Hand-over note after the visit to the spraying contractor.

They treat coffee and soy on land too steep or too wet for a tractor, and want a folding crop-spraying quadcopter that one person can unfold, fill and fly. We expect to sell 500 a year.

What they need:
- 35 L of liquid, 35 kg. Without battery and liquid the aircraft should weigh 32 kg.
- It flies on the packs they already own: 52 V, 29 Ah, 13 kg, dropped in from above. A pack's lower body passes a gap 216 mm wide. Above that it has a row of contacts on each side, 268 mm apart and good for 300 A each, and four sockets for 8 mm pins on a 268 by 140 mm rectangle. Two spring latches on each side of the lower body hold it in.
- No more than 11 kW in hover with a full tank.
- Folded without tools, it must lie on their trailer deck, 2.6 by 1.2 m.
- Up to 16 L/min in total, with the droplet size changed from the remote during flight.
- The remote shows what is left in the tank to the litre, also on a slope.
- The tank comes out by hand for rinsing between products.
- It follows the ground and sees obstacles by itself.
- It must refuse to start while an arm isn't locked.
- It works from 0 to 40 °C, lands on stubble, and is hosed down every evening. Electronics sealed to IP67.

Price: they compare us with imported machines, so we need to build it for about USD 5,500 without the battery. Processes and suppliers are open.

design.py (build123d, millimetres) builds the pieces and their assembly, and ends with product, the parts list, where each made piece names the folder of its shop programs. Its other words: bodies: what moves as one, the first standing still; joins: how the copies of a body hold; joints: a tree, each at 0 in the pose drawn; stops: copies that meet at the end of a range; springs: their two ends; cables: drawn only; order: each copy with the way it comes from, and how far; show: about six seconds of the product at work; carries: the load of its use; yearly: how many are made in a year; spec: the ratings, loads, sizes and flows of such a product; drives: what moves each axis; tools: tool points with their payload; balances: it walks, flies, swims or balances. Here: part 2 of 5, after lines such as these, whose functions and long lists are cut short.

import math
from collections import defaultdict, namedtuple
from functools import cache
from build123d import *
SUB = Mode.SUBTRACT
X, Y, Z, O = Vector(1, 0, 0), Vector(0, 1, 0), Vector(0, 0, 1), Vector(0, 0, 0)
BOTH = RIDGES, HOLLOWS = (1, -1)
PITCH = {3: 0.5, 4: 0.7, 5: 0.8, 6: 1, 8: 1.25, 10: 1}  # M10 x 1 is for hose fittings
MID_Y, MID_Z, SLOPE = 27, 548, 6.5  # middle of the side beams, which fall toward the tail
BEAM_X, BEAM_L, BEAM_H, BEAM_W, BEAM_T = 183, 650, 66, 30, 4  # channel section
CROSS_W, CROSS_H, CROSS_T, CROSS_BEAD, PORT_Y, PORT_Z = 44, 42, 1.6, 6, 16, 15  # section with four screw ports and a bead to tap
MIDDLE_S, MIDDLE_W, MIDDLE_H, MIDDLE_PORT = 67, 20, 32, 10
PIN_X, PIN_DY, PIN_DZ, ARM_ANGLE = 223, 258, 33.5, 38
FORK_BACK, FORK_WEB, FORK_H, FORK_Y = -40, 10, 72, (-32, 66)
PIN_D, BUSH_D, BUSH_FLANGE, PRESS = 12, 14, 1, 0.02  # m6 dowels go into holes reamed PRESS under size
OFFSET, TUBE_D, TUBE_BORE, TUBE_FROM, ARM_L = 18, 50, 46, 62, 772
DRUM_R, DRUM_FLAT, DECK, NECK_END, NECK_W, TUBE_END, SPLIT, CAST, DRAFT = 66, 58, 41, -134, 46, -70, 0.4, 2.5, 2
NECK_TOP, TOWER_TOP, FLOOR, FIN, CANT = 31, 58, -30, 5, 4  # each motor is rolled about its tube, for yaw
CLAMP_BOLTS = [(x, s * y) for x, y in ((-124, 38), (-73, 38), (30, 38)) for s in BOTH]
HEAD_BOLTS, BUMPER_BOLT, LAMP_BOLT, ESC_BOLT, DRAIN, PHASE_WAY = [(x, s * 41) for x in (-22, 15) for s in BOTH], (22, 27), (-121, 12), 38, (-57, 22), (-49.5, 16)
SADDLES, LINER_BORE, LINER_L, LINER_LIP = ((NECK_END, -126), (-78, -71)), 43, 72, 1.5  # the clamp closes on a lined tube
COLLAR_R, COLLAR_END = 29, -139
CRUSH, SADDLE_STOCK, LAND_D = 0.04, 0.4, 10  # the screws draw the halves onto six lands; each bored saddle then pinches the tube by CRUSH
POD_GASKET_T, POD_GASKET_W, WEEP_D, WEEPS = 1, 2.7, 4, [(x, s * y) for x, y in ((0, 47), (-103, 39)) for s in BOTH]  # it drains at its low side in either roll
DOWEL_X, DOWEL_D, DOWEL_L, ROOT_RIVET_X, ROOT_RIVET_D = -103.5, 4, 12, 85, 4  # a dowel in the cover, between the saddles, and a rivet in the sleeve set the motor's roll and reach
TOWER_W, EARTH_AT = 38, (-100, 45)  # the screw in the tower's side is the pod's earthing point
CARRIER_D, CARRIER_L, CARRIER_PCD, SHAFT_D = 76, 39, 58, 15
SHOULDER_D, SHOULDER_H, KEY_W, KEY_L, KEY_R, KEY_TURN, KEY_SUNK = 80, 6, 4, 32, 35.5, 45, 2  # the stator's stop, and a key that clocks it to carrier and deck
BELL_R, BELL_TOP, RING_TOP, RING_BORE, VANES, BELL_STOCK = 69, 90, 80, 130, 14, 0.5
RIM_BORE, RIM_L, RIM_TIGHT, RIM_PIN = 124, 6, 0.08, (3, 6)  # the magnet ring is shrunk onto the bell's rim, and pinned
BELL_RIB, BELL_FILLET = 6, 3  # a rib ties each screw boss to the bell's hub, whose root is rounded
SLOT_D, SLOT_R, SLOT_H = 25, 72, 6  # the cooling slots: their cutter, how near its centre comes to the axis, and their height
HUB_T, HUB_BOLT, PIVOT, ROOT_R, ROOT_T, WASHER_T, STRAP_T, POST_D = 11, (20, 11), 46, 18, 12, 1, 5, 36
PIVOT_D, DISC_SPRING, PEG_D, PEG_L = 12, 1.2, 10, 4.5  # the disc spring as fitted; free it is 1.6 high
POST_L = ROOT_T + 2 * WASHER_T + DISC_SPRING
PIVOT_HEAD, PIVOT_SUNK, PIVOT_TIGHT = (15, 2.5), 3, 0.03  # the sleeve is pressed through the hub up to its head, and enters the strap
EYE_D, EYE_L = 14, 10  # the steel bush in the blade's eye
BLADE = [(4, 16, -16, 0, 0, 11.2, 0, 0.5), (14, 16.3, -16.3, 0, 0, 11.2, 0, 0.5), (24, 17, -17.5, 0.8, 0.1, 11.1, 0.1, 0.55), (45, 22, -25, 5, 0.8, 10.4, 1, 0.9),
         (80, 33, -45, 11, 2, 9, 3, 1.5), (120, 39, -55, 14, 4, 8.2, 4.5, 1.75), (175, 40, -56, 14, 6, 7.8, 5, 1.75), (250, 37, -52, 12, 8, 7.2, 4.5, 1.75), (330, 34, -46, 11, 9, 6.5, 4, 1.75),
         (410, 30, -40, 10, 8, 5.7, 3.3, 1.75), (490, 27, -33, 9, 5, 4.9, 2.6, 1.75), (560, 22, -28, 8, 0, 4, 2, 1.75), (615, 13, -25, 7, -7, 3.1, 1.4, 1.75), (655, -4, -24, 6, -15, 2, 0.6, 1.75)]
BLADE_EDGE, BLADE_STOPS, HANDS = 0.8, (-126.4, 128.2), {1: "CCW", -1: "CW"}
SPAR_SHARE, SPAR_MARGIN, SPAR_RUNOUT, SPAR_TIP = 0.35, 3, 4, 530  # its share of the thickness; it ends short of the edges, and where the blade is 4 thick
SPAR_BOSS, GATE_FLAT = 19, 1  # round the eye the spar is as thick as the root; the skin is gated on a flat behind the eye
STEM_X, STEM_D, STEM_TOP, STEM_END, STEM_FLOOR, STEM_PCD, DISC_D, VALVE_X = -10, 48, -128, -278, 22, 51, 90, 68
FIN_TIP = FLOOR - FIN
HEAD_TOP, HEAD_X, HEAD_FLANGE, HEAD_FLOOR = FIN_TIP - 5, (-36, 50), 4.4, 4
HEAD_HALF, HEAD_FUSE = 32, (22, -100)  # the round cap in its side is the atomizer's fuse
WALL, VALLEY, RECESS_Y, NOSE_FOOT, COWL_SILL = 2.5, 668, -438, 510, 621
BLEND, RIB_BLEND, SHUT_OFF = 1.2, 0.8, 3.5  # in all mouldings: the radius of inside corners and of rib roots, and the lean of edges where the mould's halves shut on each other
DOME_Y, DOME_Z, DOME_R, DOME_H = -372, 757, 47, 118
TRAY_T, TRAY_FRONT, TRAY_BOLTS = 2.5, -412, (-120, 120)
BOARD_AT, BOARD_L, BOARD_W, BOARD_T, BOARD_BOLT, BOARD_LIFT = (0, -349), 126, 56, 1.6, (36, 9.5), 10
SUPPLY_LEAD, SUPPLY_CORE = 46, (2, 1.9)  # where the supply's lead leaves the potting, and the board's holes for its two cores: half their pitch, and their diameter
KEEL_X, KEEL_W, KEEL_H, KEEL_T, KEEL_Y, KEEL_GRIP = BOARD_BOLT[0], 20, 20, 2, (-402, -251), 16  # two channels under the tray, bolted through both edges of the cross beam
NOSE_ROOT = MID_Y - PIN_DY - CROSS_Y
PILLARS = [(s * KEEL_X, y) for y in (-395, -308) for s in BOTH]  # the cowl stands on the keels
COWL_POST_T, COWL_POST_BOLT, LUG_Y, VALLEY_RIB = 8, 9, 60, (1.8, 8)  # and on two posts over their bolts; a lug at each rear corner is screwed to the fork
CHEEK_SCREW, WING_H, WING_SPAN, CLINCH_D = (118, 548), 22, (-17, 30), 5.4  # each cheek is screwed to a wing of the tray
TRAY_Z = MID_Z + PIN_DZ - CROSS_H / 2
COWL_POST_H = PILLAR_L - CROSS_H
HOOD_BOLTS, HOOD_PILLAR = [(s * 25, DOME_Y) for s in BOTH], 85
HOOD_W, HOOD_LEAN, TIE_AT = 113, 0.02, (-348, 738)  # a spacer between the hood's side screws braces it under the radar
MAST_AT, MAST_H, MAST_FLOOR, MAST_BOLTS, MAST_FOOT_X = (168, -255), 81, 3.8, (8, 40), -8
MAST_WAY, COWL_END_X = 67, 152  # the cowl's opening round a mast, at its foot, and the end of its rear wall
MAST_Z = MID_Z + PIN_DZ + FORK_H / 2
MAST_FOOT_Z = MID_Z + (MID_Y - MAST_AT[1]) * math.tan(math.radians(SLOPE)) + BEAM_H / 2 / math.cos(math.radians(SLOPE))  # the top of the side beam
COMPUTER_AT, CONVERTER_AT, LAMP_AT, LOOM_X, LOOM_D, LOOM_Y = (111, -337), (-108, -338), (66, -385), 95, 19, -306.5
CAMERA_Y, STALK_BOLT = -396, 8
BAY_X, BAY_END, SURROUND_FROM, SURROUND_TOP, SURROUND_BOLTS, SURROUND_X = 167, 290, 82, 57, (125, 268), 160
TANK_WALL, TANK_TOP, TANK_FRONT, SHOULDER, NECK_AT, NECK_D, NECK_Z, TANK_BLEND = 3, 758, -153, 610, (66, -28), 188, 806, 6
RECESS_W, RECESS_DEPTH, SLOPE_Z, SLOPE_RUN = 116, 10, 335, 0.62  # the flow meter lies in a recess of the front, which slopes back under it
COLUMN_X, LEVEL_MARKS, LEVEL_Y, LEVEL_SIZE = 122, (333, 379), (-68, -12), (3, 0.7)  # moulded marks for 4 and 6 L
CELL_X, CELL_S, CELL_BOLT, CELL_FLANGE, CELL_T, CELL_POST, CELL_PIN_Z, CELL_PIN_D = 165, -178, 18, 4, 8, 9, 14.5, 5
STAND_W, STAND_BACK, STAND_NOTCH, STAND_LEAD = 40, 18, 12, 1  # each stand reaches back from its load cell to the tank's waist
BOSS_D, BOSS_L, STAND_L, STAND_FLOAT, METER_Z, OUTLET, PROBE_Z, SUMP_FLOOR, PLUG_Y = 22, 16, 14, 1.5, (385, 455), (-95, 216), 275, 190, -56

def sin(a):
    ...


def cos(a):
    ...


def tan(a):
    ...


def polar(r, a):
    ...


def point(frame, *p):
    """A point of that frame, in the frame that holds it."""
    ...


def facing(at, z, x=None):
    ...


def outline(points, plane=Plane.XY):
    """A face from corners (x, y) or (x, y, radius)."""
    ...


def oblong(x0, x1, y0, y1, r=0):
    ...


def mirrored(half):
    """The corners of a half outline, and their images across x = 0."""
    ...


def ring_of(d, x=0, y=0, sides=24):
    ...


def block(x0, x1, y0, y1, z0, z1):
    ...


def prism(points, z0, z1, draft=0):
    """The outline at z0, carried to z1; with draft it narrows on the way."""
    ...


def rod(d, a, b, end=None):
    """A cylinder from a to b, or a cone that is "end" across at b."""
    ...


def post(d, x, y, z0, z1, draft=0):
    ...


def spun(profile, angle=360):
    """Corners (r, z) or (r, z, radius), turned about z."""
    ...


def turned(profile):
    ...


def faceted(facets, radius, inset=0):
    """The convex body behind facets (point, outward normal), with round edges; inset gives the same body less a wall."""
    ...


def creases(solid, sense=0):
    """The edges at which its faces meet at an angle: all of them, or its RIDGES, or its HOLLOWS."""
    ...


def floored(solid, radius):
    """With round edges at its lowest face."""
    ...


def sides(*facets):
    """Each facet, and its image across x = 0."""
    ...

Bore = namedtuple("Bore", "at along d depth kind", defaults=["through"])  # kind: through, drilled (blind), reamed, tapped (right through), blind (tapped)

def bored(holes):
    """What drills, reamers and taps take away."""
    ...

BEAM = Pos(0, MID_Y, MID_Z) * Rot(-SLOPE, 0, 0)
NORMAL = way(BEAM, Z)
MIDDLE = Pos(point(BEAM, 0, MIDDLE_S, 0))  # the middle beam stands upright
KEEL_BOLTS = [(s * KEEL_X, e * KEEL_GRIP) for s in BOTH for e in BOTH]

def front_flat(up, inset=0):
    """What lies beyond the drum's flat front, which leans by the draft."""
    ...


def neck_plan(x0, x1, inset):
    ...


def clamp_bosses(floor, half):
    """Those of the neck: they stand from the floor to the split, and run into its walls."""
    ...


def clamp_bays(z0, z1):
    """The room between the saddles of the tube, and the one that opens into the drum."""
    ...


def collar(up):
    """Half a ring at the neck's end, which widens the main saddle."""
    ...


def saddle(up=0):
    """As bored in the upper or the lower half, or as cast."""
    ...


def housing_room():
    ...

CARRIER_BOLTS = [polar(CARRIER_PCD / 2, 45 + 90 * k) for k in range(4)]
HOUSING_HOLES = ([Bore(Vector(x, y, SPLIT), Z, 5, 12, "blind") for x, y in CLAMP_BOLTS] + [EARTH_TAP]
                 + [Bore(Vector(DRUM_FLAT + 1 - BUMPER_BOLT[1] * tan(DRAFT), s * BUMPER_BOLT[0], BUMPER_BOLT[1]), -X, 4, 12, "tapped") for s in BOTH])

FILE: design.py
def housing_casting():
    """The upper half of the tube clamp, with the motor's deck and a finned tower."""
    with BuildPart() as part:
        add(post(2 * DRUM_R, 0, 0, SPLIT, DECK, DRAFT))
        add(front_flat(1), mode=SUB)
        add([prism(neck_plan(NECK_END, -20, 0), SPLIT, NECK_TOP, DRAFT), collar(1)])
        add(prism(oblong(-112, TUBE_END - 4, -TOWER_W, TOWER_W, 7), NECK_TOP - 1, TOWER_TOP, DRAFT))
        add([prism(oblong(-108, -78, y - 1.3, y + 1.3, 1), TOWER_TOP - 1, TOWER_TOP + 3, 3) for y in range(-28, 29, 8)])
        add(housing_room(), mode=SUB)
        add([post(10, x, y, SPLIT, DECK - 2, -1) for x, y in CLAMP_BOLTS[4:]])
        add(prism(oblong(EARTH_AT[0] - 4, EARTH_AT[0] + 4, TOWER_W - 7.5, TOWER_W - 1.5, 1), TOWER_TOP - 1, EARTH_AT[1] - 4.5, DRAFT))
        with PolarLocations(0, 3):  # three lugs centre the stator's carrier
            add(prism(oblong(SHOULDER_D / 2 + 0.1, SHOULDER_D / 2 + 2.9, -4, 4, 1), DECK - 0.5, DECK + 1.8, 5))
        add(Rot(0, 0, KEY_TURN) * prism(oblong(KEY_R - 0.8, KEY_R + KEY_W + 0.8, -KEY_W / 2 - 0.3, KEY_W / 2 + 0.3, 0.5), DECK + 1, DECK - KEY_SUNK, 3), mode=SUB)
        add([prism(oblong(48.5, DRUM_FLAT - 0.8, s * BUMPER_BOLT[0] - 3.8, s * BUMPER_BOLT[0] + 3.8, 1.5), DECK - 3, BUMPER_BOLT[1] - 5, DRAFT) for s in BOTH])
        add([post(3.8, x, y, SPLIT, 13, 1) for x, y in CLAMP_BOLTS] + [post(6.4, x, y, NECK_TOP if x < 0 else DECK, 14.8, 1.5) for x, y in CLAMP_BOLTS], mode=SUB)
        add([post(28, 0, 0, DECK - 5, DECK + 1, 2), post(PHASE_WAY[1], PHASE_WAY[0], 0, DECK - 5, DECK + 1, 2)], mode=SUB)
        add([post(5.7, x, y, DECK - 5, DECK + 1, 1) for x, y in CARRIER_BOLTS], mode=SUB)
        add([post(d, LAMP_BOLT[0], y, NECK_TOP - 4, NECK_TOP + 1, 1) for d, y in ((4.7, LAMP_BOLT[1]), (4.7, -LAMP_BOLT[1]), (6, 0))], mode=SUB)
    return part.part


def make_motor_housing():
    with BuildPart() as part:
        add(housing_casting())
        add(bored([h._replace(depth=10) if h.kind == "tapped" else h for h in HOUSING_HOLES]) + [saddle(1)], mode=SUB)
    return part.part


def cover_room():
    r, low = DRUM_R - CAST, FLOOR + CAST
    with BuildPart() as part:
        add(spun([(0, 1), (r, 1), (r - 1, -12, 10), (r - 11, low, 4), (0, low)]))
        add(front_flat(-1, CAST), mode=SUB)
        add(clamp_bays(1, low))
        add(clamp_bosses(FLOOR + 1, 5.7), mode=SUB)
        add(saddle())
    return part.part


COVER_HOLES = [Bore(Vector(x, y, FIN_TIP), Z, 4, 9.5, "blind") for x, y in HEAD_BOLTS] + [Bore(Vector(DRAIN[0], 0, FLOOR), Z, DRAIN[1], CAST)]
DOWEL_BOSS = (-LINER_BORE / 2 - DOWEL_L, -TUBE_D / 2 - 1)
COVER_HOLES += [Bore(Vector(DOWEL_X, 0, DOWEL_BOSS[0]), Z, DOWEL_D - PRESS, DOWEL_BOSS[1] - DOWEL_BOSS[0], "reamed")]
ESC_BOLTS = [(s * ESC_BOLT, 0) for s in BOTH]


def cover_casting():
    """The lower half of the clamp: a land round each screw seats on the housing, so that the tube takes under 2 kN of a screw's pull (65 MPa in the crowns),
    and the gasket is squeezed by a fifth. Its fins cool the speed controller."""
    with BuildPart() as part:
        add(spun([(0, -SPLIT), (DRUM_R, -SPLIT), (DRUM_R - 1, -13, 12), (DRUM_R - 12, FLOOR, 6), (0, FLOOR)]))
        add(front_flat(-1), mode=SUB)
        add([prism(neck_plan(NECK_END, -20, 0), -SPLIT, FLOOR, DRAFT), collar(-1)])
        add([prism(oblong(x - 1.4, x + 1.4, -26, 26, 1), FLOOR + 1, FIN_TIP, 3) for x in [*range(-126, -70, 9), *range(-27, 28, 9)]])
        add([post(10, x, y, FLOOR + 1, FIN_TIP, 3) for x, y in HEAD_BOLTS])
        add(cover_room(), mode=SUB)
        add([post(LAND_D + 1.5, x, y, FLOOR + 1, SPLIT, 1) for x, y in CLAMP_BOLTS[4:]] + [post(9, x, y, FLOOR + 1, FLOOR + 9, 3) for x, y in HEAD_BOLTS])
        add([post(LAND_D, x, y, -SPLIT, SPLIT, 5) for x, y in CLAMP_BOLTS[:4]] + [post(9, DOWEL_X, 0, FLOOR + 1, z, 3) for z in DOWEL_BOSS])
        add([post(6.2, x, y, SPLIT, FLOOR, 0.6) for x, y in CLAMP_BOLTS] + [post(4.8, x, y, FLOOR + CAST + 1, FLOOR, 2) for x, y in ESC_BOLTS], mode=SUB)
        add([post(WEEP_D + 0.3, x, y, FLOOR + CAST + 1, FLOOR, 3) for x, y in WEEPS], mode=SUB)
    return part.part


def make_motor_cover():
    with BuildPart() as part:
        add(cover_casting())
        add(bored(COVER_HOLES) + [saddle(-1)], mode=SUB)
    return part.part


def pod_rim(inset):
    """The corners of half the pod's outline, from the neck round the drum to its flat front."""
    r, y, x = DRUM_R - inset, NECK_W - inset, DRUM_FLAT + 1 - inset
    start, end = 180 - math.degrees(math.asin(y / r)), math.degrees(math.acos(x / r))
    turn = (start - end) / 4
    return [polar(r, start), *((*polar(r / cos(turn), start - k * turn), r - 0.1) for k in (1, 3)), polar(r, end)]


def pod_gasket_plan():
    inside = CLAMP_BOLTS[0][0] - LAND_D / 2 - 0.3
    outer = [(COLLAR_END, TUBE_D / 2), (COLLAR_END, COLLAR_R), (NECK_END, COLLAR_R), (NECK_END, NECK_W, 10), *pod_rim(0)]
    inner = [(inside, TUBE_D / 2), (inside, NECK_W - POD_GASKET_W, LAND_D / 2 + 0.3), *pod_rim(POD_GASKET_W)]
    return [p for half in (outer, [(x, -y, *r) for x, y, *r in outer[::-1] + inner], inner[::-1]) for p in half]


def make_pod_gasket():
    """Self-adhesive EPDM on the cover's rim; both ends close on the tube."""
    with BuildPart() as part:
        extrude(outline(pod_gasket_plan()), POD_GASKET_T)
    return part.part


LINER = [(LINER_BORE / 2, -LINER_L), (TUBE_BORE / 2 - 0.55, -LINER_L), (TUBE_BORE / 2 - 0.05, 1.5 - LINER_L), (TUBE_BORE / 2 - 0.05, 0), (TUBE_D / 2 - 0.5, 0), (TUBE_D / 2 - 0.5, LINER_LIP),
         (LINER_BORE / 2 + 0.8, LINER_LIP), (LINER_BORE / 2, LINER_LIP - 0.8)]
LINER_HOLE = Bore(Vector(-TUBE_BORE / 2, 0, DOWEL_X - TUBE_END), X, DOWEL_D + 0.1, 2)


def make_tube_liner():
    """Bonded into the tube's end, it bears the clamp's squeeze and the dowel; hard-anodised, so that it doesn't corrode against the carbon."""
    with BuildPart() as part:
        add(spun(LINER))
        add(bored([LINER_HOLE]), mode=SUB)
    return part.part


def bumper_shape(inset=0):
    """The whole ring, of which the bumper is the outer half."""
    return spun([(0, DECK + 0.5), (69 - inset, DECK + 0.5), (71.5 - inset, 15, 20 + inset), (79.5 - inset, 2, 9 - inset), (73 - inset, -16 + inset / 2, 25 - inset), (59.5 - inset / 2, -33 + inset, 8 - inset), (0, -35 + inset)])


BUMPER_FROM, BUMPER_SEAT, BUMPER_RIBS, RIB_END = 6, DRUM_FLAT + 3, (20, 26, 32), 34


def bumper_mouth():
    return post(102, 0, 0, -25, -45, -30)


def bumper_rim():
    return spun([(60, DECK + 2), (60, DECK + 1.5), (75, DECK - 3), (75, DECK + 2)])


def make_motor_bumper():
    with BuildPart() as part:
        add(bumper_shape())
        add(spun([(76, 5), (79.6, 1.8, 1), (76, -2.5)]))  # a bead where it is widest
        add([spun([(69, z + 2.8), (73.6 - (z - BUMPER_RIBS[0]) / 10, z, 1), (69, z - 2.8)]) & block(0, RIB_END, -90, 90, 0, DECK) for z in BUMPER_RIBS])
        add(bumper_shape(WALL), mode=SUB)
        add([rod(15, (DRUM_FLAT - 1, s * BUMPER_BOLT[0], BUMPER_BOLT[1]), (70, s * BUMPER_BOLT[0], BUMPER_BOLT[1]), 16) & bumper_shape(1) for s in BOTH])
        add([front_flat(1, 40) & block(0, 70, -32, 32, 15, 40), block(-90, BUMPER_FROM, -90, 90, -50, 50), bumper_mouth(), bumper_rim()], mode=SUB)
        for s in BOTH:
            y, z = s * BUMPER_BOLT[0], BUMPER_BOLT[1]
            add([rod(4.5, (50, y, z), (BUMPER_SEAT, y, z), 4.8), rod(10.5, (BUMPER_SEAT, y, z), (75, y, z), 12)], mode=SUB)
    return part.part


def carrier_section():
    """Four spokes, one of them under the keyway."""
    windows = [[polar(r, 90 * k + a) for r, a in ((20.5, -33), (29, -34.5), *((35.2, a) for a in range(-35, 36, 7)), (29, 34.5), *((20.5, a) for a in range(33, -33, -11)))] for k in range(4)]
    rim, half = ring_of(SHOULDER_D + 2, sides=48), KEY_W / 2 + 0.05
    keyway = [tuple(point(Rot(0, 0, KEY_TURN), r, y, 0))[:2] for r, y in ((SHOULDER_D / 2 + 0.9, -half), (KEY_R, -half), (KEY_R, half), (SHOULDER_D / 2 + 0.9, half))]
    at = round(48 * KEY_TURN / 360)
    return rim[:at] + keyway + rim[at + 1:], windows + [ring_of(26)] + [ring_of(4.2, x, y) for x, y in CARRIER_BOLTS]


# N7 seats for a 6202 below, which takes the thrust, and a 6002 above
CARRIER = [(18, 0), (SHOULDER_D / 2 - 0.5, 0), (SHOULDER_D / 2, 0.5), (SHOULDER_D / 2, SHOULDER_H), (CARRIER_D / 2 - 0.03, SHOULDER_H), (CARRIER_D / 2 - 0.03, CARRIER_L - 1), (CARRIER_D / 2 - 1, CARRIER_L),
           (14, CARRIER_L), (14, CARRIER_L - 2), (15.995, CARRIER_L - 2), (15.995, 11), (17.495, 11), (17.495, 0.5)]
CARRIER_TAPS = [Bore(Vector(x, y, 0), Z, 5, 12, "tapped") for x, y in CARRIER_BOLTS]


def make_stator_carrier():
    rim, voids = carrier_section()
    with BuildPart() as part:
        add(spun(CARRIER))
        extrude(outline(rim), CARRIER_L, mode=Mode.INTERSECT)
        for void in voids:
            extrude(outline(void), CARRIER_L, mode=SUB)
        add(bored(CARRIER_TAPS), mode=SUB)
    return part.part


UPPER_BEARING, BEARING_SEAT = DECK + CARRIER_L - 11, SHAFT_D + 0.008  # k5
SPACER = oblong(SHAFT_D / 2 + 0.1, 10, DECK + 11, UPPER_BEARING)
SHAFT = [(0, DECK + 0.4), (7, DECK + 0.4), (BEARING_SEAT / 2, DECK + 1.2), (BEARING_SEAT / 2, RING_TOP - 2), (7.52, RING_TOP - 1.5), (7.52, BELL_TOP), (11.98, BELL_TOP), (11.98, BELL_TOP + 2.5), (11.5, BELL_TOP + 3), (0, BELL_TOP + 3)]
SHAFT_TAP = Bore(Z * (DECK + 0.4), Z, 6, 17, "blind")


def make_bearing_spacer():
    return turned(SPACER)


def make_rotor_shaft():
    with BuildPart() as part:
        add(spun(SHAFT))
        add(bored([SHAFT_TAP]), mode=SUB)
    return part.part


HUB_BOLTS = [(a * HUB_BOLT[0], b * HUB_BOLT[1]) for a in BOTH for b in BOTH]
BELL_HOLES = [Bore(Vector(x, y, BELL_TOP), -Z, 5, 8.5, "tapped") for x, y in HUB_BOLTS]
# The rim and the seat of the magnet ring, turned in one chucking with the shaft's bore, against the turned top; warmth tightens the fit
RIM_R, RIM_END = (RING_BORE + RIM_TIGHT) / 2, RING_TOP - RIM_L
RING_SEAT = [(RIM_R - 0.4, RIM_END), (RIM_R, RIM_END + 0.8), (RIM_R, RING_TOP), (BELL_R + 1, RING_TOP)]
RIM_PINS = [Bore(Vector(0, s * RIM_R, RING_TOP - RIM_L / 2), Y * -s, RIM_PIN[0] - PRESS, RIM_R - RIM_BORE / 2, "reamed") for s in BOTH]
SLOTS = [polar(SLOT_R, 360 * k / VANES) for k in range(VANES)]


def bell_casting():
    """A closed rim carries the magnet ring; the vanes fan the air out through slots that are cut in its wall."""
    under, top = BELL_TOP - 3, BELL_TOP + BELL_STOCK
    vane = prism(oblong(63.5, BELL_R - 0.7, -5.5, 5.5, 1.5), under + 1, RING_TOP - BELL_STOCK, 1.5).fuse(prism(oblong(32, 64, -1.4, 1.4, 1), under + 1, RING_TOP + 2, 2))
    rim = [(RIM_BORE / 2, under + 1), (RIM_BORE / 2 + 0.4, RIM_END), (RIM_R + 0.3, RIM_END), (RIM_R + 0.6, under + 1)]
    with BuildPart() as part:
        add(spun([(6.9, top), (BELL_R - 1.75, top), (BELL_R, under), (13.5, under, BELL_FILLET), (13, RING_TOP + 1.5), (10, RING_TOP - 2), (7.15, RING_TOP - 2)]))
        add([spun(rim), *(post(10, x, y, under + 1, RING_TOP + 1.5, 3) for x, y in HUB_BOLTS)])
        add([facing(O, Z, (x, y, 0)) * prism(oblong(12, math.hypot(x, y), -BELL_RIB / 2, BELL_RIB / 2), under + 1, RING_TOP + 1.5, 3) for x, y in HUB_BOLTS])
        with PolarLocations(0, VANES, 180 / VANES):
            add(vane)
    return part.part


def make_rotor_bell():
    # With ring and shaft it is balanced to G6.3, by shallow drillings that differ from rotor to rotor and are left out
    with BuildPart() as part:
        add(bell_casting())
        add([post(2 * BELL_R, 0, 0, BELL_TOP, BELL_TOP + 1), spun([(RING_SEAT[0][0], RIM_END - 1), *RING_SEAT, (BELL_R + 1, RIM_END - 1)]), post(SHAFT_D, 0, 0, RING_TOP - 3, BELL_TOP)], mode=SUB)
        add([post(SLOT_D, x, y, BELL_TOP - 3 - SLOT_H, BELL_TOP - 3) for x, y in SLOTS], mode=SUB)
        add(bored(BELL_HOLES + RIM_PINS), mode=SUB)
    return part.part


HUB_PLAN = mirrored([(0, -19), (26, -19, 6), (PIVOT + ROOT_R, -14, 13), (PIVOT + ROOT_R, 14, 13), (26, 19, 6), (0, 19)])
HUB_PLAN = [p for p in HUB_PLAN if p[0]]
HUB_PILOT, HUB_SINK = (24, 3.2), (9.5, 5.5)
HUB_HOLES = [Bore(Vector(x, y, HUB_T), -Z, 5.5, HUB_T) for x, y in HUB_BOLTS] + [Bore(Vector(s * PIVOT, 0, HUB_T), -Z, PIVOT_D, HUB_T, "reamed") for s in BOTH] + [Bore(Z * HUB_T, -Z, PEG_D, HUB_T)]


def make_blade_hub():
    with BuildPart() as part:
        extrude(outline(HUB_PLAN), HUB_T)
        add(bored(HUB_HOLES) + [post(HUB_PILOT[0], 0, 0, 0, HUB_PILOT[1])], mode=SUB)
        add([post(HUB_SINK[0], x, y, HUB_T - HUB_SINK[1], HUB_T) for x, y in HUB_BOLTS], mode=SUB)
        add([post(PIVOT_HEAD[0] + 0.5, s * PIVOT, 0, 0, PIVOT_HEAD[1]) for s in BOTH], mode=SUB)
    return part.part


# From the hub's top. It bears the blade's 5.4 kN in double shear, with 75 MPa on the strap and 150 in bending; the screw only holds the strap down
PIVOT_TOP, PIVOT_NECK = POST_L + PIVOT_SUNK, PIVOT_HEAD[1] - HUB_T
PIVOT_SLEEVE = [(4 - PITCH[8] / 2, PIVOT_TOP), (PIVOT_D / 2 - 0.35, PIVOT_TOP), (PIVOT_D / 2 - 0.01, PIVOT_TOP - 0.6), (PIVOT_D / 2 - 0.01, 0), ((PIVOT_D + PIVOT_TIGHT) / 2, -0.6), ((PIVOT_D + PIVOT_TIGHT) / 2, PIVOT_NECK),
                (PIVOT_HEAD[0] / 2, PIVOT_NECK), (PIVOT_HEAD[0] / 2, 0.2 - HUB_T), (4 - PITCH[8] / 2, 0.2 - HUB_T)]
PIVOT_THREAD = 13


def make_pivot_sleeve():
    with BuildPart() as part:
        add(spun(PIVOT_SLEEVE))
        add(post(8, 0, 0, PIVOT_TOP, PIVOT_TOP - PIVOT_THREAD), mode=SUB)
    return part.part


# A peg at each end, in hub and strap; it is a little lower than the pivot sleeves, which take the screws' pull
STOP_H, PEG_R = POST_L - 0.3, PEG_D / 2 - 0.1
POST_END = [(0, -PEG_L), (PEG_R - 0.5, -PEG_L), (PEG_R, 0.5 - PEG_L), (PEG_R, 0), (POST_D / 2 - 0.5, 0), (POST_D / 2, 0.5)]
POST = POST_END + [(r, STOP_H - z) for r, z in POST_END[::-1]]


def make_blade_stop():
    return turned(POST)


def make_blade_strap():
    with BuildPart() as part:
        with BuildSketch():
            SlotCenterToCenter(2 * PIVOT, 28)
            with Locations((PIVOT, 0), (-PIVOT, 0)):
                Circle(4.2, mode=SUB)
            Circle(PEG_D / 2 + 0.1, mode=SUB)
        extrude(amount=STRAP_T)
        add([post(PIVOT_D, s * PIVOT, 0, 0, PIVOT_SUNK) for s in BOTH], mode=SUB)
    return part.part


def aerofoil(row, hand, t, face=0):
    """A point of a blade section: t from the leading edge (0) to the trailing edge (1), on top (1), below (-1) or on the camber line (0)."""
    x, lead, trail, pitch, height, thick, camber, tail = row
    y, crest = lead + (trail - lead) * t, 1 / (1 + 2 * tail)
    half = ((thick - BLADE_EDGE) * math.sqrt(t / crest) * ((1 - t) / (1 - crest)) ** tail + BLADE_EDGE) / 2
    return Vector(x, hand * y, height + (y - (lead + trail) / 2) * tan(pitch) + camber * (4 * t * (1 - t) - 0.5) + face * half)


CHORD = (0, 0.03, 0.1, 0.22, 0.4, 0.6, 0.8, 0.93, 1)
EYE = Bore(Z * ROOT_T / 2, -Z, EYE_D, ROOT_T, "reamed")


def blade_section(row, hand, chord, share=1):
    top, under = ([aerofoil(row, hand, t, face * share) for t in chord] for face in BOTH)
    skins = [Edge.make_spline(points, parameters=[math.sqrt(t) for t in CHORD]) for points in (top, under)]
    return Wire([skins[0], Edge.make_line(top[-1], under[-1]), skins[1], Edge.make_line(under[0], top[0])])


def puck(r, half):
    """With draft to both sides of its middle."""
    return spun([(0, -half), (r - 0.2, -half), (r, 0), (r - 0.2, half), (0, half)])


def blade_outside(hand):
    """Solid from root to tip: the neck carries 5.4 kN at 2,500 rpm with 24 MPa."""
    flat, half = GATE_FLAT - ROOT_R, ROOT_T / 2
    wedge = outline([(-ROOT_R - 1, -half), (flat + half * tan(1), -half), (flat, 0), (flat + half * tan(1), half), (-ROOT_R - 1, half)], Plane.XZ.offset(ROOT_R))
    return united(Solid.make_loft([blade_section(row, hand, CHORD) for row in BLADE]), puck(ROOT_R, half), less=[Solid.extrude(wedge, Y * 2 * ROOT_R)])


def spar_chord(row):
    """The part of a section's chord that the spar takes."""
    nose = SPAR_MARGIN / (row[1] - row[2])
    tail = max(k / 200 for k in range(200) if (aerofoil(row, 1, k / 200, 1) - aerofoil(row, 1, k / 200, -1)).Z > SPAR_RUNOUT)
    return [nose + (min(tail, 1 - nose) - nose) * t for t in CHORD]


def spar_room(hand):
    """The spar, with its boss running out through the skin."""
    rows = [row for row in BLADE if row[0] < SPAR_TIP]
    last, beyond = BLADE[len(rows) - 1:len(rows) + 1]
    tip = [a + (b - a) * (SPAR_TIP - last[0]) / (beyond[0] - last[0]) for a, b in zip(last, beyond)]
    with BuildPart() as part:
        add(Solid.make_loft([blade_section(row, hand, spar_chord(row), SPAR_SHARE) for row in (*rows, tip)]))
        add([puck(ROOT_R - SPAR_MARGIN, SPAR_SHARE * ROOT_T / 2), puck(SPAR_BOSS / 2, ROOT_T / 2 + 1)])
    return part.part


def spar_moulding(hand):
    with BuildPart() as part:
        add(spar_room(hand))
        add(blade_outside(hand), mode=Mode.INTERSECT)
    return part.part


def spar(hand):
    return united(spar_moulding(hand), less=bored([EYE]))


def blade(hand):
    return united(blade_outside(hand), less=[spar_room(hand)])


def make_blade_spar_ccw():
    return spar(1)


def make_blade_spar_cw():
    return spar(-1)


def make_blade_ccw():
    return blade(1)


def make_blade_cw():
    return blade(-1)

# ---------------------------------------------------------------- atomizer
STEM_BOLTS = [(STEM_X + polar(STEM_PCD / 2, a)[0], polar(STEM_PCD / 2, a)[1]) for a in (45, 135, 225, 315)]
VALVE_PORT = HEAD_TOP - HEAD_FLANGE - 28
HEAD_WAY_D = 24  # each has a grommet
HEAD_WAYS = [Bore(Vector(HEAD_X[0], 0, HEAD_TOP - 24), X, HEAD_WAY_D, 5), Bore(Vector(HEAD_X[1], 0, VALVE_PORT - 3), -X, HEAD_WAY_D, 5)]
HEAD_FUSE_HOLE = Bore(Vector(HEAD_FUSE[0], (HEAD_TOP - HEAD_FUSE[1]) * tan(1) - HEAD_HALF, HEAD_FUSE[1]), Vector(0, cos(1), sin(1)), 12.4, WALL)


def head_room(inset=WALL, floor=HEAD_FLOOR):
    return floored(prism(oblong(HEAD_X[0] + inset, HEAD_X[1] - inset, inset - HEAD_HALF, HEAD_HALF - inset, 14 - inset), HEAD_TOP, STEM_TOP + floor, 1), BLEND + WALL - inset)


def head_moulding():
    half = [(-38, 22, 10), (-30, 48, 6), (22, 48, 6), (26, 34, 3), (46, 34, 10), (VALVE_X + 13, 10, 9)]
    flange = half + [(x, -y, r) for x, y, r in half[::-1]]
    with BuildPart() as part:
        add([head_room(0, 0), prism(flange, HEAD_TOP, HEAD_TOP - HEAD_FLANGE, 2), *(post(10, x, y, HEAD_TOP, FIN_TIP, 2) for x, y in HEAD_BOLTS)])
        fillet(creases(part.part, HOLLOWS), BLEND)
        add(head_room(), mode=SUB)
        add([post(4.7, x, y, HEAD_TOP - 5, FIN_TIP, 0.7) for x, y in HEAD_BOLTS] + [post(12.4, VALVE_X, 0, HEAD_TOP - 5, HEAD_TOP, 1)], mode=SUB)
        add([post(3.5, x, y, STEM_TOP + 5, STEM_TOP, 1) for x, y in STEM_BOLTS] + [post(14, STEM_X, 0, STEM_TOP + 5, STEM_TOP, 1)], mode=SUB)
    return part.part


def make_atomizer_head():
    with BuildPart() as part:
        add(head_moulding())
        add(bored([*HEAD_WAYS, HEAD_FUSE_HOLE]), mode=SUB)
    return part.part


STEM_BORE, SPINDLE_D, SEAT_D, SEAT_FLAT, FEED_R, FEED_Z = 38, 8, 6, 2.5, 10.5, STEM_END + 11
STEM_MOUTH, STEM_LAND = 45, STEM_END + STEM_FLOOR + 22  # the bore is wider above the motor's seat
STEM = [(SPINDLE_D / 2 + 0.25, STEM_END), (STEM_D / 2 - 2, STEM_END), (STEM_D / 2, STEM_END + 2), (STEM_D / 2, STEM_TOP - 12), (30, STEM_TOP - 9), (30, STEM_TOP), (STEM_MOUTH / 2 + 0.3, STEM_TOP), (STEM_MOUTH / 2, STEM_TOP - 0.3),
        (STEM_MOUTH / 2, STEM_LAND + 4), (STEM_BORE / 2, STEM_LAND), (STEM_BORE / 2, STEM_END + STEM_FLOOR), (SPINDLE_D / 2 + 0.25, STEM_END + STEM_FLOOR)]
# The liquid enters at the side and drops through the floor into the well of the disc
STEM_HOLES = ([Bore(Vector(x - STEM_X, y, STEM_TOP), -Z, 3, 7, "blind") for x, y in STEM_BOLTS] + [Bore(Vector(0, s * 10, STEM_END), Z, 3.4, STEM_FLOOR) for s in BOTH]
              + [Bore(Vector(STEM_D / 2, 0, FEED_Z), -X, 10, 11.5, "blind"), Bore(Vector(FEED_R, 0, STEM_END), Z, 7, 11, "drilled")])
STEM_HOLES += [Bore(Vector(-STEM_D / 2, 0, STEM_LAND + 1), X, WEEP_D, (STEM_D - STEM_BORE) / 2 + 1)]  # what runs into the head drains at the foot of the wide bore


def make_atomizer_stem():
    with BuildPart() as part:
        add(spun(STEM))
        add(bored(STEM_HOLES), mode=SUB)
    return part.part


DISC_PLATE, DISC_HUB = STEM_END - 20, 15


def disc_seat(play=0, draft=0):
    """The spindle's end, with a flat that drives the disc."""
    flat = Pos(SEAT_FLAT + play / 2, 0, DISC_PLATE) * Rot(0, draft, 0) * block(0, 5, -5, 5, -1, DISC_HUB + 1)
    return post(SEAT_D + play, 0, 0, DISC_PLATE, DISC_PLATE + DISC_HUB, -draft) - flat


def make_atomizer_disc():
    """A well takes the liquid; it leaves by the gaps in the well's wall, and the ribs fling it off the rim."""
    with BuildPart() as part:
        add(Pos(0, 0, DISC_PLATE) * spun([(0, 0), (DISC_D / 2, 0), (DISC_D / 2 - 0.2, 2.5), (6.3, 2.5, BLEND), (6, DISC_HUB), (0, DISC_HUB)]))
        with PolarLocations(0, 24):
            add(prism(oblong(26, DISC_D / 2 - 1.3, -0.9, 0.9, 0.6), DISC_PLATE + 2, DISC_PLATE + 6, 2))
        with PolarLocations(0, 12):
            add(prism(oblong(19, 21.8, -4, 4, 1), DISC_PLATE + 2, STEM_END - 1.5, 1))
        fillet(creases(part.part, HOLLOWS), RIB_BLEND)
        add(disc_seat(0.05, 0.55), mode=SUB)
    return part.part


# ---------------------------------------------------------------- nose and tail
HUMP = sides(((87, -222, 744), (1, -0.11, 0.25)), ((95, -408, 640), (1, -0.74, 0.025))) + [((0, -222, 745), (0, -0.14, 1)), ((0, -424, 716), (0, -1, 0.72)), ((0, -452, 676), (0, -1, 0.02)),
                                                                                           ((0, -215, 616), (0, 1, 0.03)), ((0, 0, 450), (0, 0, -1))]
CHEEK_FRONT = Vector(180, -366, NOSE_FOOT), Vector(0.62, -1, 0.07).normalized()
CHEEKS = sides(((181, 0, NOSE_FOOT), (1, 0, 0.045)), ((171, -346, 650), (0.1, -0.24, 1)), CHEEK_FRONT, ((171, -356, 634), (0.5, -0.85, 0.8))) + [
    ((0, -217, 616), (0, 1, 0.03)), ((0, -420, 600), (0, -1, 0.05)), ((0, 0, 450), (0, 0, -1))]

FLARE = sides(((199, 0, NOSE_FOOT), (1, 0, 0.045)), ((180, -330, NOSE_FOOT), (0.75, -1, 0.06))) + [((0, -300, 612), (0, -0.3, 1)), ((0, -280, 0), Y), ((0, -345, 0), -Y), ((0, 0, 450), -Z)]


CHEEK_RISE, CHEEK_TOP = 6, Plane((171, -346, 650), z_dir=(0.1, -0.24, 1))


def cheek_panel(side, inset=0):
    """A raised, bevelled panel on the cheek's top."""
    top, under = (CHEEK_TOP.offset(h) for h in (CHEEK_RISE, -9))
    facets = [(top.origin, top.z_dir), (under.origin, -under.z_dir), ((112, -320, 662), (-1, -0.2, 1)), ((164, -320, 657), (1, -0.2, 0.8)), ((160, -338, 653), (0.55, -0.9, 0.6)), ((140, -268, 672), (0.1, 0.8, 1))]
    return faceted([pair[side < 0] for pair in map(sides, facets)], 4, inset)


def cowl_hull(inset=0):
    return united(faceted(HUMP, 8, inset), faceted(CHEEKS, 9, inset), faceted(FLARE, 5, inset), *(cheek_panel(s, inset) for s in BOTH))


@cache
def cowl_body(inset=0):
    """Two cheeks and a hump, with a valley for the hood that runs down the front between two ridges."""
    valley = mirrored([(58 + inset, -236 + inset, 6 + inset), (58 + inset, -404 - inset / 3, 20 + inset), (42.5 + inset, RECESS_Y + 2, 20 - inset), (42.5 + inset, -500)])
    front = mirrored([(39 + inset, RECESS_Y - 3 + inset, 4 + inset), (39 + inset, -500)])
    with BuildPart() as part:
        add(cowl_hull(inset))
        if not inset:
            fillet(creases(part.part, HOLLOWS), BLEND)
        add([floored(flared(valley, VALLEY - inset, 770, 1.5), BLEND + inset), flared(front, 440, 700, 0.7)], mode=SUB)
        fillet(creases(part.part, RIDGES), BLEND + WALL - inset)
    return part.part


def flared(points, z0, z1, draft):
    """The outline at z0, widening by the draft up to z1."""
    grow, wide = (z1 - z0) * tan(draft), []
    turn = 1 if sum(a[0] * b[1] - b[0] * a[1] for a, b in zip(points, points[1:] + points[:1])) > 0 else -1
    for a, b, c in zip(points[-1:] + points[:-1], points, points[1:] + points[:1]):
        u, v = (Vector(b[:2]) - Vector(a[:2])).normalized(), (Vector(c[:2]) - Vector(b[:2])).normalized()
        p = Vector(b[:2]) + (u + v).cross(Z) * (turn * grow / (1 + u.dot(v)))
        wide.append((p.X, p.Y, b[2] + math.copysign(grow, turn * u.cross(v).Z) if len(b) > 2 and b[2] else 0))
    return prism(wide, z1, z0, draft)


def cowl_notches():
    """All that lies under the cowl's lower edge: it steps up at the nose, square to each cheek, and over the frame at the back."""
    edge = [(-520, 400), (-520, NOSE_FOOT), (-299 - (COWL_SILL - NOSE_FOOT) * tan(SHUT_OFF), NOSE_FOOT), (-299, COWL_SILL), (-150, COWL_SILL), (-150, 400)]
    chin = [(-520, 500), (-520, 534), (-350, 538), (-350, 500)]
    under, nose = (Solid.extrude(outline(corners, Plane.YZ.offset(-260)), X * 520) for corners in (edge, chin))
    for at, normal in sides(((154, -382, NOSE_FOOT), (1, 0.62, 0.95))):
        nose = nose.split(Plane(at, z_dir=normal), Keep.BOTTOM)
    return united(under, nose)


def mast_ways():
    """Round each mast, and out through the rear wall, which ends square behind it."""
    (x, y), low, high = MAST_AT, COWL_SILL - 5, 720
    return [united(post(MAST_WAY, s * x, y, low, high, -SHUT_OFF), flared([(s * a, b) for a, b, _ in oblong(COWL_END_X, x + 20, y, -200)], low, high, SHUT_OFF)) for s in BOTH]


def cheek_screw(side):
    """The screw's hole in the front of a cheek."""
    (at, out), (x, z) = CHEEK_FRONT, CHEEK_SCREW
    y = at.Y - (out.X * (x - at.X) + out.Z * (z - at.Z)) / out.Y
    return Bore(Vector(side * x, y, z), -Vector(side * out.X, out.Y, out.Z), 4.5, WALL)


COWL_HOLES = [Bore(Vector(0, DOME_Y, 750), -Z, 16, 750 - VALLEY + WALL), *map(cheek_screw, BOTH)]
SEAM_X, SEAM_W, SEAM_DEPTH = 169, 1.6, 0.6


def cowl_seam(side):
    """A groove from the mast over the cheek and down its front."""
    return block(side * (SEAM_X - SEAM_W / 2), side * (SEAM_X + SEAM_W / 2), -400, -280, 500, 700) - cowl_hull(SEAM_DEPTH)


def cowl_vent(side):
    """A slot beside each ridge, on its slide."""
    return facing((0, -429, 643), X * side, Y) * prism(oblong(-4, 4, -20, 20, 3.5), 92, 70, 2)


COWL_LUGS = [(s * (BEAM_X + FORK_WEB / 2), MID_Y - PIN_DY - LUG_Y) for s in BOTH]
COWL_POST_BOLTS = [(s * KEEL_X, NOSE_ROOT + e * COWL_POST_BOLT) for s in BOTH for e in BOTH]


def cowl_lug(x, y):
    """With a gusset up the cheek, and a foot on the fork."""
    side, wall = math.copysign(1, x), 174.5
    plate = prism([(side * a, b, r) for a, b, r in oblong(wall, abs(x) + 6, y - 7.8, y + 5.5, 1.5)], COWL_SILL, COWL_SILL + 3, 2)
    gusset = prism([(side * a, b, r) for a, b, r in oblong(wall - 1.5, abs(x) + 5, y - 7.4, y - 5, 0.6)], COWL_SILL + 2, COWL_SILL + 22, 1)
    slope = outline([(side * (abs(x) + 5), COWL_SILL), (side * (abs(x) + 5), COWL_SILL + 3), (side * wall, COWL_SILL + 22), (side * (wall + 0.5), COWL_SILL)], Plane.XZ.offset(-y))
    return united(plate, gusset & Solid.extrude(slope, Y * -10), post(9.5, x, y, COWL_SILL + 1, MAST_Z, 3))


def valley_ribs():
    """They carry the scanning radar's screws over to the pillars."""
    (t, h), (front, rear) = VALLEY_RIB, (y for _, y in PILLARS[::2])
    plans = [oblong(-54, 54, DOME_Y + e * 13 - t / 2, DOME_Y + e * 13 + t / 2, 0.6) for e in BOTH] + [oblong(s * KEEL_X - t / 2, s * KEEL_X + t / 2, front + 5.5, rear - 5.5, 0.6) for s in BOTH]
    with BuildPart() as part:
        add(block(-56, 56, front, rear, VALLEY - WALL, VALLEY - WALL / 2))
        add([prism(plan, VALLEY - WALL + 0.5, VALLEY - WALL - h + 0.5 * (k > 1), 1) for k, plan in enumerate(plans)])
        fillet([e for e in creases(part.part, HOLLOWS) if (e @ 0.5).Z > VALLEY - WALL - h + 1], RIB_BLEND)
    return part.part


def cowl_moulding():
    """On pillars, posts, wings and lugs the nose sways at 52 Hz and nods at 62; the rotors hover at 21 to 28."""
    with BuildPart() as part:
        add(cowl_body())
        add(cowl_body(WALL), mode=SUB)
        add([cowl_notches(), *map(cowl_vent, BOTH), *map(cowl_seam, BOTH)], mode=SUB)
        add([valley_ribs(), *(cowl_lug(x, y) for x, y in COWL_LUGS)])
        add(mast_ways(), mode=SUB)
        add([post(4.6, x, y, VALLEY + 1, VALLEY - 4, 1) for x, y in PILLARS + COWL_POST_BOLTS + HOOD_BOLTS], mode=SUB)
        add([post(4.8, x, y, COWL_SILL + 4, MAST_Z - 1, 1) for x, y in COWL_LUGS], mode=SUB)
    return part.part


def make_nose_cowl():
    with BuildPart() as part:
        add(cowl_moulding())
        add(bored(COWL_HOLES), mode=SUB)
    return part.part


PANEL_W, PANEL_Z, PANEL_T = 70, (538, 665), 2
PANEL = Pos(0, RECESS_Y - 3, 440) * Rot(90 - 0.7, 0, 0) * Pos(0, sum(PANEL_Z) / 2 - 440, 0)


def make_radar_window():
    with BuildPart() as part:
        with BuildSketch():
            RectangleRounded(PANEL_W, PANEL_Z[1] - PANEL_Z[0], 4)
        extrude(amount=PANEL_T)
    return part.part


def hood_body(inset=0):
    """The dome's pedestal, a ramp behind it and a brow over the radar window."""
    ramp = sides(((HOOD_W / 2, 0, VALLEY), (1, 0, HOOD_LEAN)), ((HOOD_W / 2, -360, VALLEY), (1, -0.75, 0.03))) + [((0, -258, 755), (0, -0.03, 1)), ((0, -238, VALLEY), (0, 1, 0.06)), ((0, -256, 755), (0, 0.7, 1)), ((0, -385, 700), (0, -1, 0.05)), ((0, 0, 640), (0, 0, -1))]
    brow = sides(((41, 0, VALLEY), (1, 0, 0.03))) + [((0, -453, 686), (0, -0.15, 1)), ((0, -454, VALLEY), (0, -1, 0.05)), ((0, -400, 680), (0, 1, 0.05)), ((0, 0, 640), (0, 0, -1))]
    foot = Wire([Edge.make_ellipse(69 - inset, 55 - inset, Plane((0, -382, VALLEY - 4), x_dir=Y))])
    top = Wire([Edge.make_circle(DOME_R + 3 - inset, Plane((0, DOME_Y, DOME_Z - inset), x_dir=Y))])
    with BuildPart() as part:
        add(Solid.make_loft([foot, top], True))
        if inset == WALL:
            fillet(part.faces().sort_by(Axis.Z)[-1].edges(), BLEND)
        add([faceted(ramp, 6, inset), faceted(brow, 4, inset)])
    return part.part


HOOD_HOLES = [Bore(Vector(s * (HOOD_W / 2 - HOOD_LEAN * (TIE_AT[1] - VALLEY - 3)), *TIE_AT), X * -s, 4.5, WALL) for s in BOTH]


def hood_moulding():
    r = DOME_R
    spigot = [(r - 2.5, -1), (r + 2.5, -1), (r + 2.5, 0), (r + 1.2, 0, RIB_BLEND), (r + 1.1, 3), (r - 1.1, 3), (r - 1.2, 0, RIB_BLEND), (r - 2.5, 0)]
    with BuildPart() as part:
        add(hood_body())
        add(block(-90, 90, -500, -200, 600, VALLEY), mode=SUB)
        fillet(creases(part.part, HOLLOWS), BLEND)
        add(hood_body(WALL), mode=SUB)
        add([post(11, x, y, DOME_Z - 1, VALLEY + HOOD_PILLAR, 3) for x, y in HOOD_BOLTS])
        add(Pos(0, DOME_Y, DOME_Z) * spun(spigot))
        add([post(4.6, x, y, DOME_Z + 1, DOME_Z - 5, 1) for x, y in HOOD_BOLTS], mode=SUB)
        add(post(14, 0, DOME_Y, DOME_Z + 1, DOME_Z - 4, 2), mode=SUB)
    return part.part


def make_radar_hood():
    with BuildPart() as part:
        add(hood_moulding())
        add(bored(HOOD_HOLES), mode=SUB)
    return part.part


def make_radar_dome():
    r, h = DOME_R, DOME_H
    return turned([(r + 1.35, 0.6), (r + 1.9, 0), (r + 3.9, 0), (r + 3.4, 15, 2), (r, 19, 2), (r - 1.5, h, r - 4), (0, h), (0, h - WALL), (r - 1.5 - WALL, h - WALL, r - 4 - WALL), (r - WALL, 17.5, 3), (r + 1, 13.5, 1)])


MAST_R, RIVET_D, RIVET_DROP, RIVET_GRIP = 31, 4, 6, 4.3
MAST_SCREWS = [(BEAM_X + FORK_WEB / 2 - MAST_AT[0], s * (MAST_BOLTS[1] - MAST_BOLTS[0]) / 2) for s in BOTH]
MAST_RIVET = Bore(Vector(-MAST_R - 2, 0, MAST_H - RIVET_DROP), X, RIVET_D, 3)
MAST_DRAIN = Bore(X * 4, Z, 6, MAST_FLOOR)  # drilled where the sprue stood
CAP_RIVET = Bore(Vector(-MAST_R, 0, -RIVET_DROP), X, RIVET_D, 3)


def mast_room():
    """The floor's blend leaves a flat seat for the heads of the two outer screws."""
    return united(spun([(0, MAST_FLOOR), (MAST_R - 1, MAST_FLOOR, BLEND), (MAST_R, MAST_H), (0, MAST_H)]), *(post(8, x, y, MAST_FLOOR, MAST_FLOOR + BLEND, -10) for x, y in MAST_SCREWS))


def mast_moulding():
    """It stands on the fork, and with a foot on the side beam; the foot's sole is a roof, so that it suits both sides."""
    sole = MAST_FOOT_Z - MAST_Z
    roof = [Pos(0, 0, sole) * Rot(s * SLOPE, 0, 0) * block(-30, 30, -30, 30, -20, 0) for s in BOTH]
    with BuildPart() as part:
        add([spun([(0, 0), (MAST_R + 1, 0), (MAST_R + 2, MAST_H), (0, MAST_H)]), post(11, MAST_FOOT_X, 0, 1, sole, 2)])
        fillet(creases(part.part, HOLLOWS), RIB_BLEND)
        add([mast_room(), *roof], mode=SUB)
        add([post(4.7, x, y, MAST_FLOOR + 1, sole, 0.7) for x, y in MAST_SCREWS + [(MAST_FOOT_X, 0)]], mode=SUB)
        add([post(10, -20, s * 10, MAST_FLOOR + 1, 0, 1) for s in BOTH], mode=SUB)  # an SMA plug passes
    return part.part


def make_antenna_mast():
    with BuildPart() as part:
        add(mast_moulding())
        add(bored([MAST_RIVET, MAST_DRAIN]), mode=SUB)
    return part.part


def cap_moulding():
    r, skirt = MAST_R, -2 * RIVET_DROP
    return turned([(r - 2.2, skirt), (r - 0.35, skirt), (r - 0.15, 0), (r + 2, 0), (r + 1.8, 2), (26.5, 3), (24.5, 44, 7), (0, 44), (0, 42), (22.5, 42, 5), (24.5, 0.5), (r - 2.4, 0)])


def make_antenna_cap():
    with BuildPart() as part:
        add(cap_moulding())
        add(bored([CAP_RIVET]), mode=SUB)
    return part.part


TRAY_FLANGE, TRAY_R, FRONT_RADAR_Z, TRAY_HALF, TRAY_REAR, FLANGE_HALF = 95, 2.5, (30, 80), 148, NOSE_ROOT + CROSS_W / 2, 36
TRAY_EDGE = TRAY_FRONT + TRAY_T + TRAY_R + 2
WING_LEAN = math.degrees(math.asin(CHEEK_FRONT[1].Z))
WING_SET = (TRAY_R + TRAY_T) * tan(45 - WING_LEAN / 2)  # from the corner of its bend to where the bend begins
WING_SCREW = (TRAY_Z - cheek_screw(1).at.Z) / cos(WING_LEAN) + WALL * tan(WING_LEAN)  # from that corner, down the wing


def wing_frame(side):
    """On the tray's top, where it would meet the inside of the cheek above the screw; x outward, y along the bend."""
    hole = cheek_screw(side)
    out = Vector(-hole.along.X, -hole.along.Y).normalized()
    return facing(hole.at + hole.along * WALL + (Z * cos(WING_LEAN) - out * sin(WING_LEAN)) * WING_SCREW - Z * TRAY_Z, Z, out)


def wing_root(along, out=0):
    return tuple(point(wing_frame(1), out - WING_SET, along, 0))[:2]


WING_ROOT = [wing_root(along) for along in WING_SPAN[::-1]]
TRAY_SIDE = [(TRAY_HALF, TRAY_REAR, 4), (TRAY_HALF, wing_root(WING_SPAN[1] + 6)[1], 2)]
STALKS = [("Spotlight", *LAMP_AT), ("Spotlight", -LAMP_AT[0], LAMP_AT[1]), ("Camera", 0, CAMERA_Y)]
BOARD_HOLES = [(a * BOARD_BOLT[0], b * BOARD_BOLT[1]) for a in BOTH for b in BOTH]
KEEL_HOLES = [(x, y, 4.5) for x, y in PILLARS] + [(x, NOSE_ROOT + y, 4.5) for x, y in KEEL_BOLTS + [(s * KEEL_X, 0) for s in BOTH]] + [(BOARD_AT[0] + x, BOARD_AT[1] + y, 3.4) for x, y in BOARD_HOLES]
TRAY_HOLES = ([(x, NOSE_ROOT, 4.5) for x in TRAY_BOLTS] + KEEL_HOLES + [(x + s * 25, y, 4.5) for x, y in (COMPUTER_AT, CONVERTER_AT) for s in BOTH]
              + [(x + s * STALK_BOLT, y, 4.5) for _, x, y in STALKS for s in BOTH] + [(0, LOOM_Y, LOOM_D)])
TRAY_WINDOWS = [oblong(-24, 24, -372, -326, 6), oblong(-24, 24, -288, -262, 6), *(oblong(s * 84 - 24, s * 84 + 24, -288, -262, 6) for s in BOTH)]


def make_nose_tray():
    """Carries the electronics; its front is bent up for the forward radar, and two wings down for the cowl's cheeks."""
    bend = [(TRAY_EDGE, 0), (TRAY_EDGE, -TRAY_T), (TRAY_FRONT, -TRAY_T, TRAY_R + TRAY_T), (TRAY_FRONT, TRAY_FLANGE), (TRAY_FRONT + TRAY_T, TRAY_FLANGE), (TRAY_FRONT + TRAY_T, 0, TRAY_R)]
    x, z = polar(WING_H, WING_LEAN - 90)
    wing = [(-WING_SET - 1, 0), (0, 0, TRAY_R + TRAY_T), (x, z), (x - TRAY_T * cos(WING_LEAN), z - TRAY_T * sin(WING_LEAN)), (-TRAY_T * tan(45 - WING_LEAN / 2), -TRAY_T, TRAY_R), (-WING_SET - 1, -TRAY_T)]
    with BuildPart() as part:
        extrude(outline(mirrored([*TRAY_SIDE, *WING_ROOT, (WING_ROOT[1][0] - 4, TRAY_EDGE)])), -TRAY_T)
        extrude(outline(bend, Plane.YZ), FLANGE_HALF, both=True)
        for s in BOTH:
            hole = cheek_screw(s)
            add(wing_frame(s) * Solid.extrude(outline(wing, Plane.XZ.offset(-s * WING_SPAN[0])), Y * s * (WING_SPAN[1] - WING_SPAN[0])))
            add(bored([hole._replace(at=hole.at + hole.along * WALL - Z * TRAY_Z, d=CLINCH_D, depth=TRAY_T)]), mode=SUB)
        add([post(d, x, y, 1, -TRAY_T - 1) for x, y, d in TRAY_HOLES] + [rod(4.5, (0, TRAY_FRONT - 1, z), (0, TRAY_FRONT + TRAY_T + 1, z)) for z in FRONT_RADAR_Z], mode=SUB)
        add([prism(window, 1, -TRAY_T - 1) for window in TRAY_WINDOWS], mode=SUB)
    return part.part


KEEL = mirrored([(KEEL_W / 2, 0), (KEEL_W / 2, -KEEL_H), (KEEL_W / 2 - KEEL_T, -KEEL_H), (KEEL_W / 2 - KEEL_T, -KEEL_T)])
KEEL_BORES = [Bore(Vector(x - KEEL_X, y, 0), -Z, d, KEEL_T) for x, y, d in KEEL_HOLES if x > 0]


def make_nose_keel():
    with BuildPart() as part:
        extrude(outline(KEEL, Plane.XZ.offset(-KEEL_Y[0])), KEEL_Y[1] - KEEL_Y[0], dir=Y)
        add(bored(KEEL_BORES), mode=SUB)
    return part.part


COWL_POST = mirrored([(2.5, COWL_POST_H - 14, 2), (KEEL_GRIP - 5.5, 16, 10), (KEEL_GRIP - 5.5, 0), (KEEL_GRIP + 5.5, 0), (KEEL_GRIP + 5.5, 12, 10), (COWL_POST_BOLT + 4.5, COWL_POST_H - 13, 10), (COWL_POST_BOLT + 4.5, COWL_POST_H)])
COWL_POST_TAPS = [Bore(Vector(s * x, y, COWL_POST_T / 2), along, 4, depth, "blind") for s in BOTH for x, y, along, depth in ((KEEL_GRIP, 0, Y, 10), (COWL_POST_BOLT, COWL_POST_H, -Y, 9))]


def make_cowl_post():
    """It stands astride the cross beam, and is the nut of a keel's two bolts."""
    with BuildPart() as part:
        extrude(outline(COWL_POST), COWL_POST_T)
        add(bored(COWL_POST_TAPS), mode=SUB)
    return part.part


def make_hub_board():
    with BuildPart() as part:
        with BuildSketch():
            Rectangle(BOARD_L, BOARD_W)
            with Locations(*BOARD_HOLES):
                Circle(1.6, mode=SUB)
            with Locations(*((SUPPLY_LEAD + s * SUPPLY_CORE[0], 0) for s in BOTH)):
                Circle(SUPPLY_CORE[1] / 2, mode=SUB)
        extrude(amount=BOARD_T)
    return part.part


SURROUND = sides(((194, 0, 0), (1, 0, 0.04)), ((192, 305, 0), (1, 0.75, 0.1)), ((150, 364, 0), (0.5, 1, 0.1))) + [
    ((0, 0, SURROUND_TOP), (0, 0, 1)), ((0, 312, SURROUND_TOP), (0, 0.45, 1)), ((0, 388, 0), (0, 1, 0.08)), ((0, 0, 0), (0, -1, 0)), ((0, 0, -60), (0, 0, -1))]


def surround_body(inset=0):
    """In the frame of the side beams."""
    with BuildPart() as part:
        add(faceted(SURROUND, 12, inset))
        add(flared(oblong(-BAY_X - inset + 1, BAY_X + inset - 1, -40, BAY_END + inset, 22 + inset), -70, 80, 0.6), mode=SUB)
        fillet([e for e in creases(part.part, RIDGES) if (e @ 0.5).Z > SURROUND_TOP - 2 * WALL], BLEND + WALL - inset)
    return part.part


def surround_notches():
    """All that lies under its lower edge, which steps up over the side beams and again over each hinge fork."""
    beams = oblong(-BEAM_X - 1, BEAM_X + 1, -50, 328), BEAM_H / 2
    forks = [([(s * x, y) for x, y, _ in oblong(BEAM_X - 1, 260, 221, 329)], 42) for s in BOTH]
    return [block(-270, 270, -60, 450, -90, -5), block(-270, 270, -60, 300, -90, 22), *(prism(plan, top, -90, -SHUT_OFF) for plan, top in (beams, *forks))]


def surround_front():
    return Pos(0, SURROUND_FROM, 0) * Rot(-SHUT_OFF, 0, 0) * block(-300, 300, -200, 0, -100, 100)


def surround_tabs(z0, z1):
    return [prism([(s * x, y, r) for x, y, r in oblong(SURROUND_X - 7, BAY_X + 1.5, at - 7, at + 7, 1.5)], z0, z1, 2) for s in BOTH for at in SURROUND_BOLTS]


def make_rear_surround():
    with BuildPart() as part:
        add(surround_body())
        add(surround_body(WALL), mode=SUB)
        add([*surround_notches(), surround_front()], mode=SUB)
        add(surround_tabs(BEAM_H / 2, BEAM_H / 2 + WALL))
        add([post(4.6, s * SURROUND_X, at, BEAM_H / 2 + 4, BEAM_H / 2, 1) for s in BOTH for at in SURROUND_BOLTS], mode=SUB)
    return part.part


# ---------------------------------------------------------------- tank
SIDE_SEAT = point(BEAM, 0, CELL_S, BEAM_H / 2 + CELL_T + STAND_L)
LEDGE = MIDDLE.position.Z + MIDDLE_H / 2 + CELL_T + STAND_L
WAIST_X, WAIST_Y = CELL_X - STAND_BACK, MIDDLE.position.Y - STAND_BACK
TANK_UPPER = sides(((190, 0, 0), X), ((190, -176, 0), (1, -1, 0)), ((190, 72, 0), (1, 1, 0)), ((190, 0, 741), (1, 0, 1))) + [
    ((0, -207, 0), -Y), ((0, 114, 0), Y), ((0, 0, TANK_TOP), Z), ((0, 30, TANK_TOP), (0, 0.25, 1)), ((0, 0, SHOULDER), -Z), (SIDE_SEAT, -NORMAL)]
TANK_LEDGE = sides(((143, 0, 0), X)) + [((0, 0, 0), -Y), ((0, 113, 0), Y), ((0, 0, 660), Z), ((0, 0, LEDGE), -Z)]
TANK_WAIST = sides(((WAIST_X, 0, 0), X), ((WAIST_X, 0, 480), (1, 0, -0.45))) + [((0, -200, 0), -Y), ((0, WAIST_Y, 0), Y), ((0, 0, 670), Z), ((0, 0, 400), -Z), ((0, -200, 540), (0, -1, -1)), ((0, WAIST_Y, 455), (0, 1, -0.7))]
TANK_COLUMN = sides(((COLUMN_X, 0, 0), X), ((COLUMN_X, -136, 0), (1, -1, 0))) + [((0, TANK_FRONT, 0), -Y), ((0, 42, 0), Y), ((0, 0, 560), Z), ((0, -90, 218), (0, 0, -1)), ((0, -50, 218), (0, 0.25, -1)), ((0, TANK_FRONT, SLOPE_Z), (0, -1, -SLOPE_RUN))]
TANK_SUMP = sides(((45, 0, 0), X)) + [((0, OUTLET[0], 0), -Y), ((0, 0, 290), Z), ((0, 0, SUMP_FLOOR), -Z), ((0, -20, SUMP_FLOOR), (0, 1, -0.6))]


def tank_column(inset=0):
    floor = TANK_FRONT + RECESS_DEPTH
    recess = mirrored([(RECESS_W / 2 - RECESS_DEPTH + 0.42 * inset, floor + inset, 8 + inset), (RECESS_W / 2 + 10 + 1.42 * inset, TANK_FRONT - 10)])
    with BuildPart() as part:
        add(faceted(TANK_COLUMN, 15, inset))
        add(prism(recess, 300, 600), mode=SUB)
        fillet(creases(part.part), 7 - inset)
    return part.part
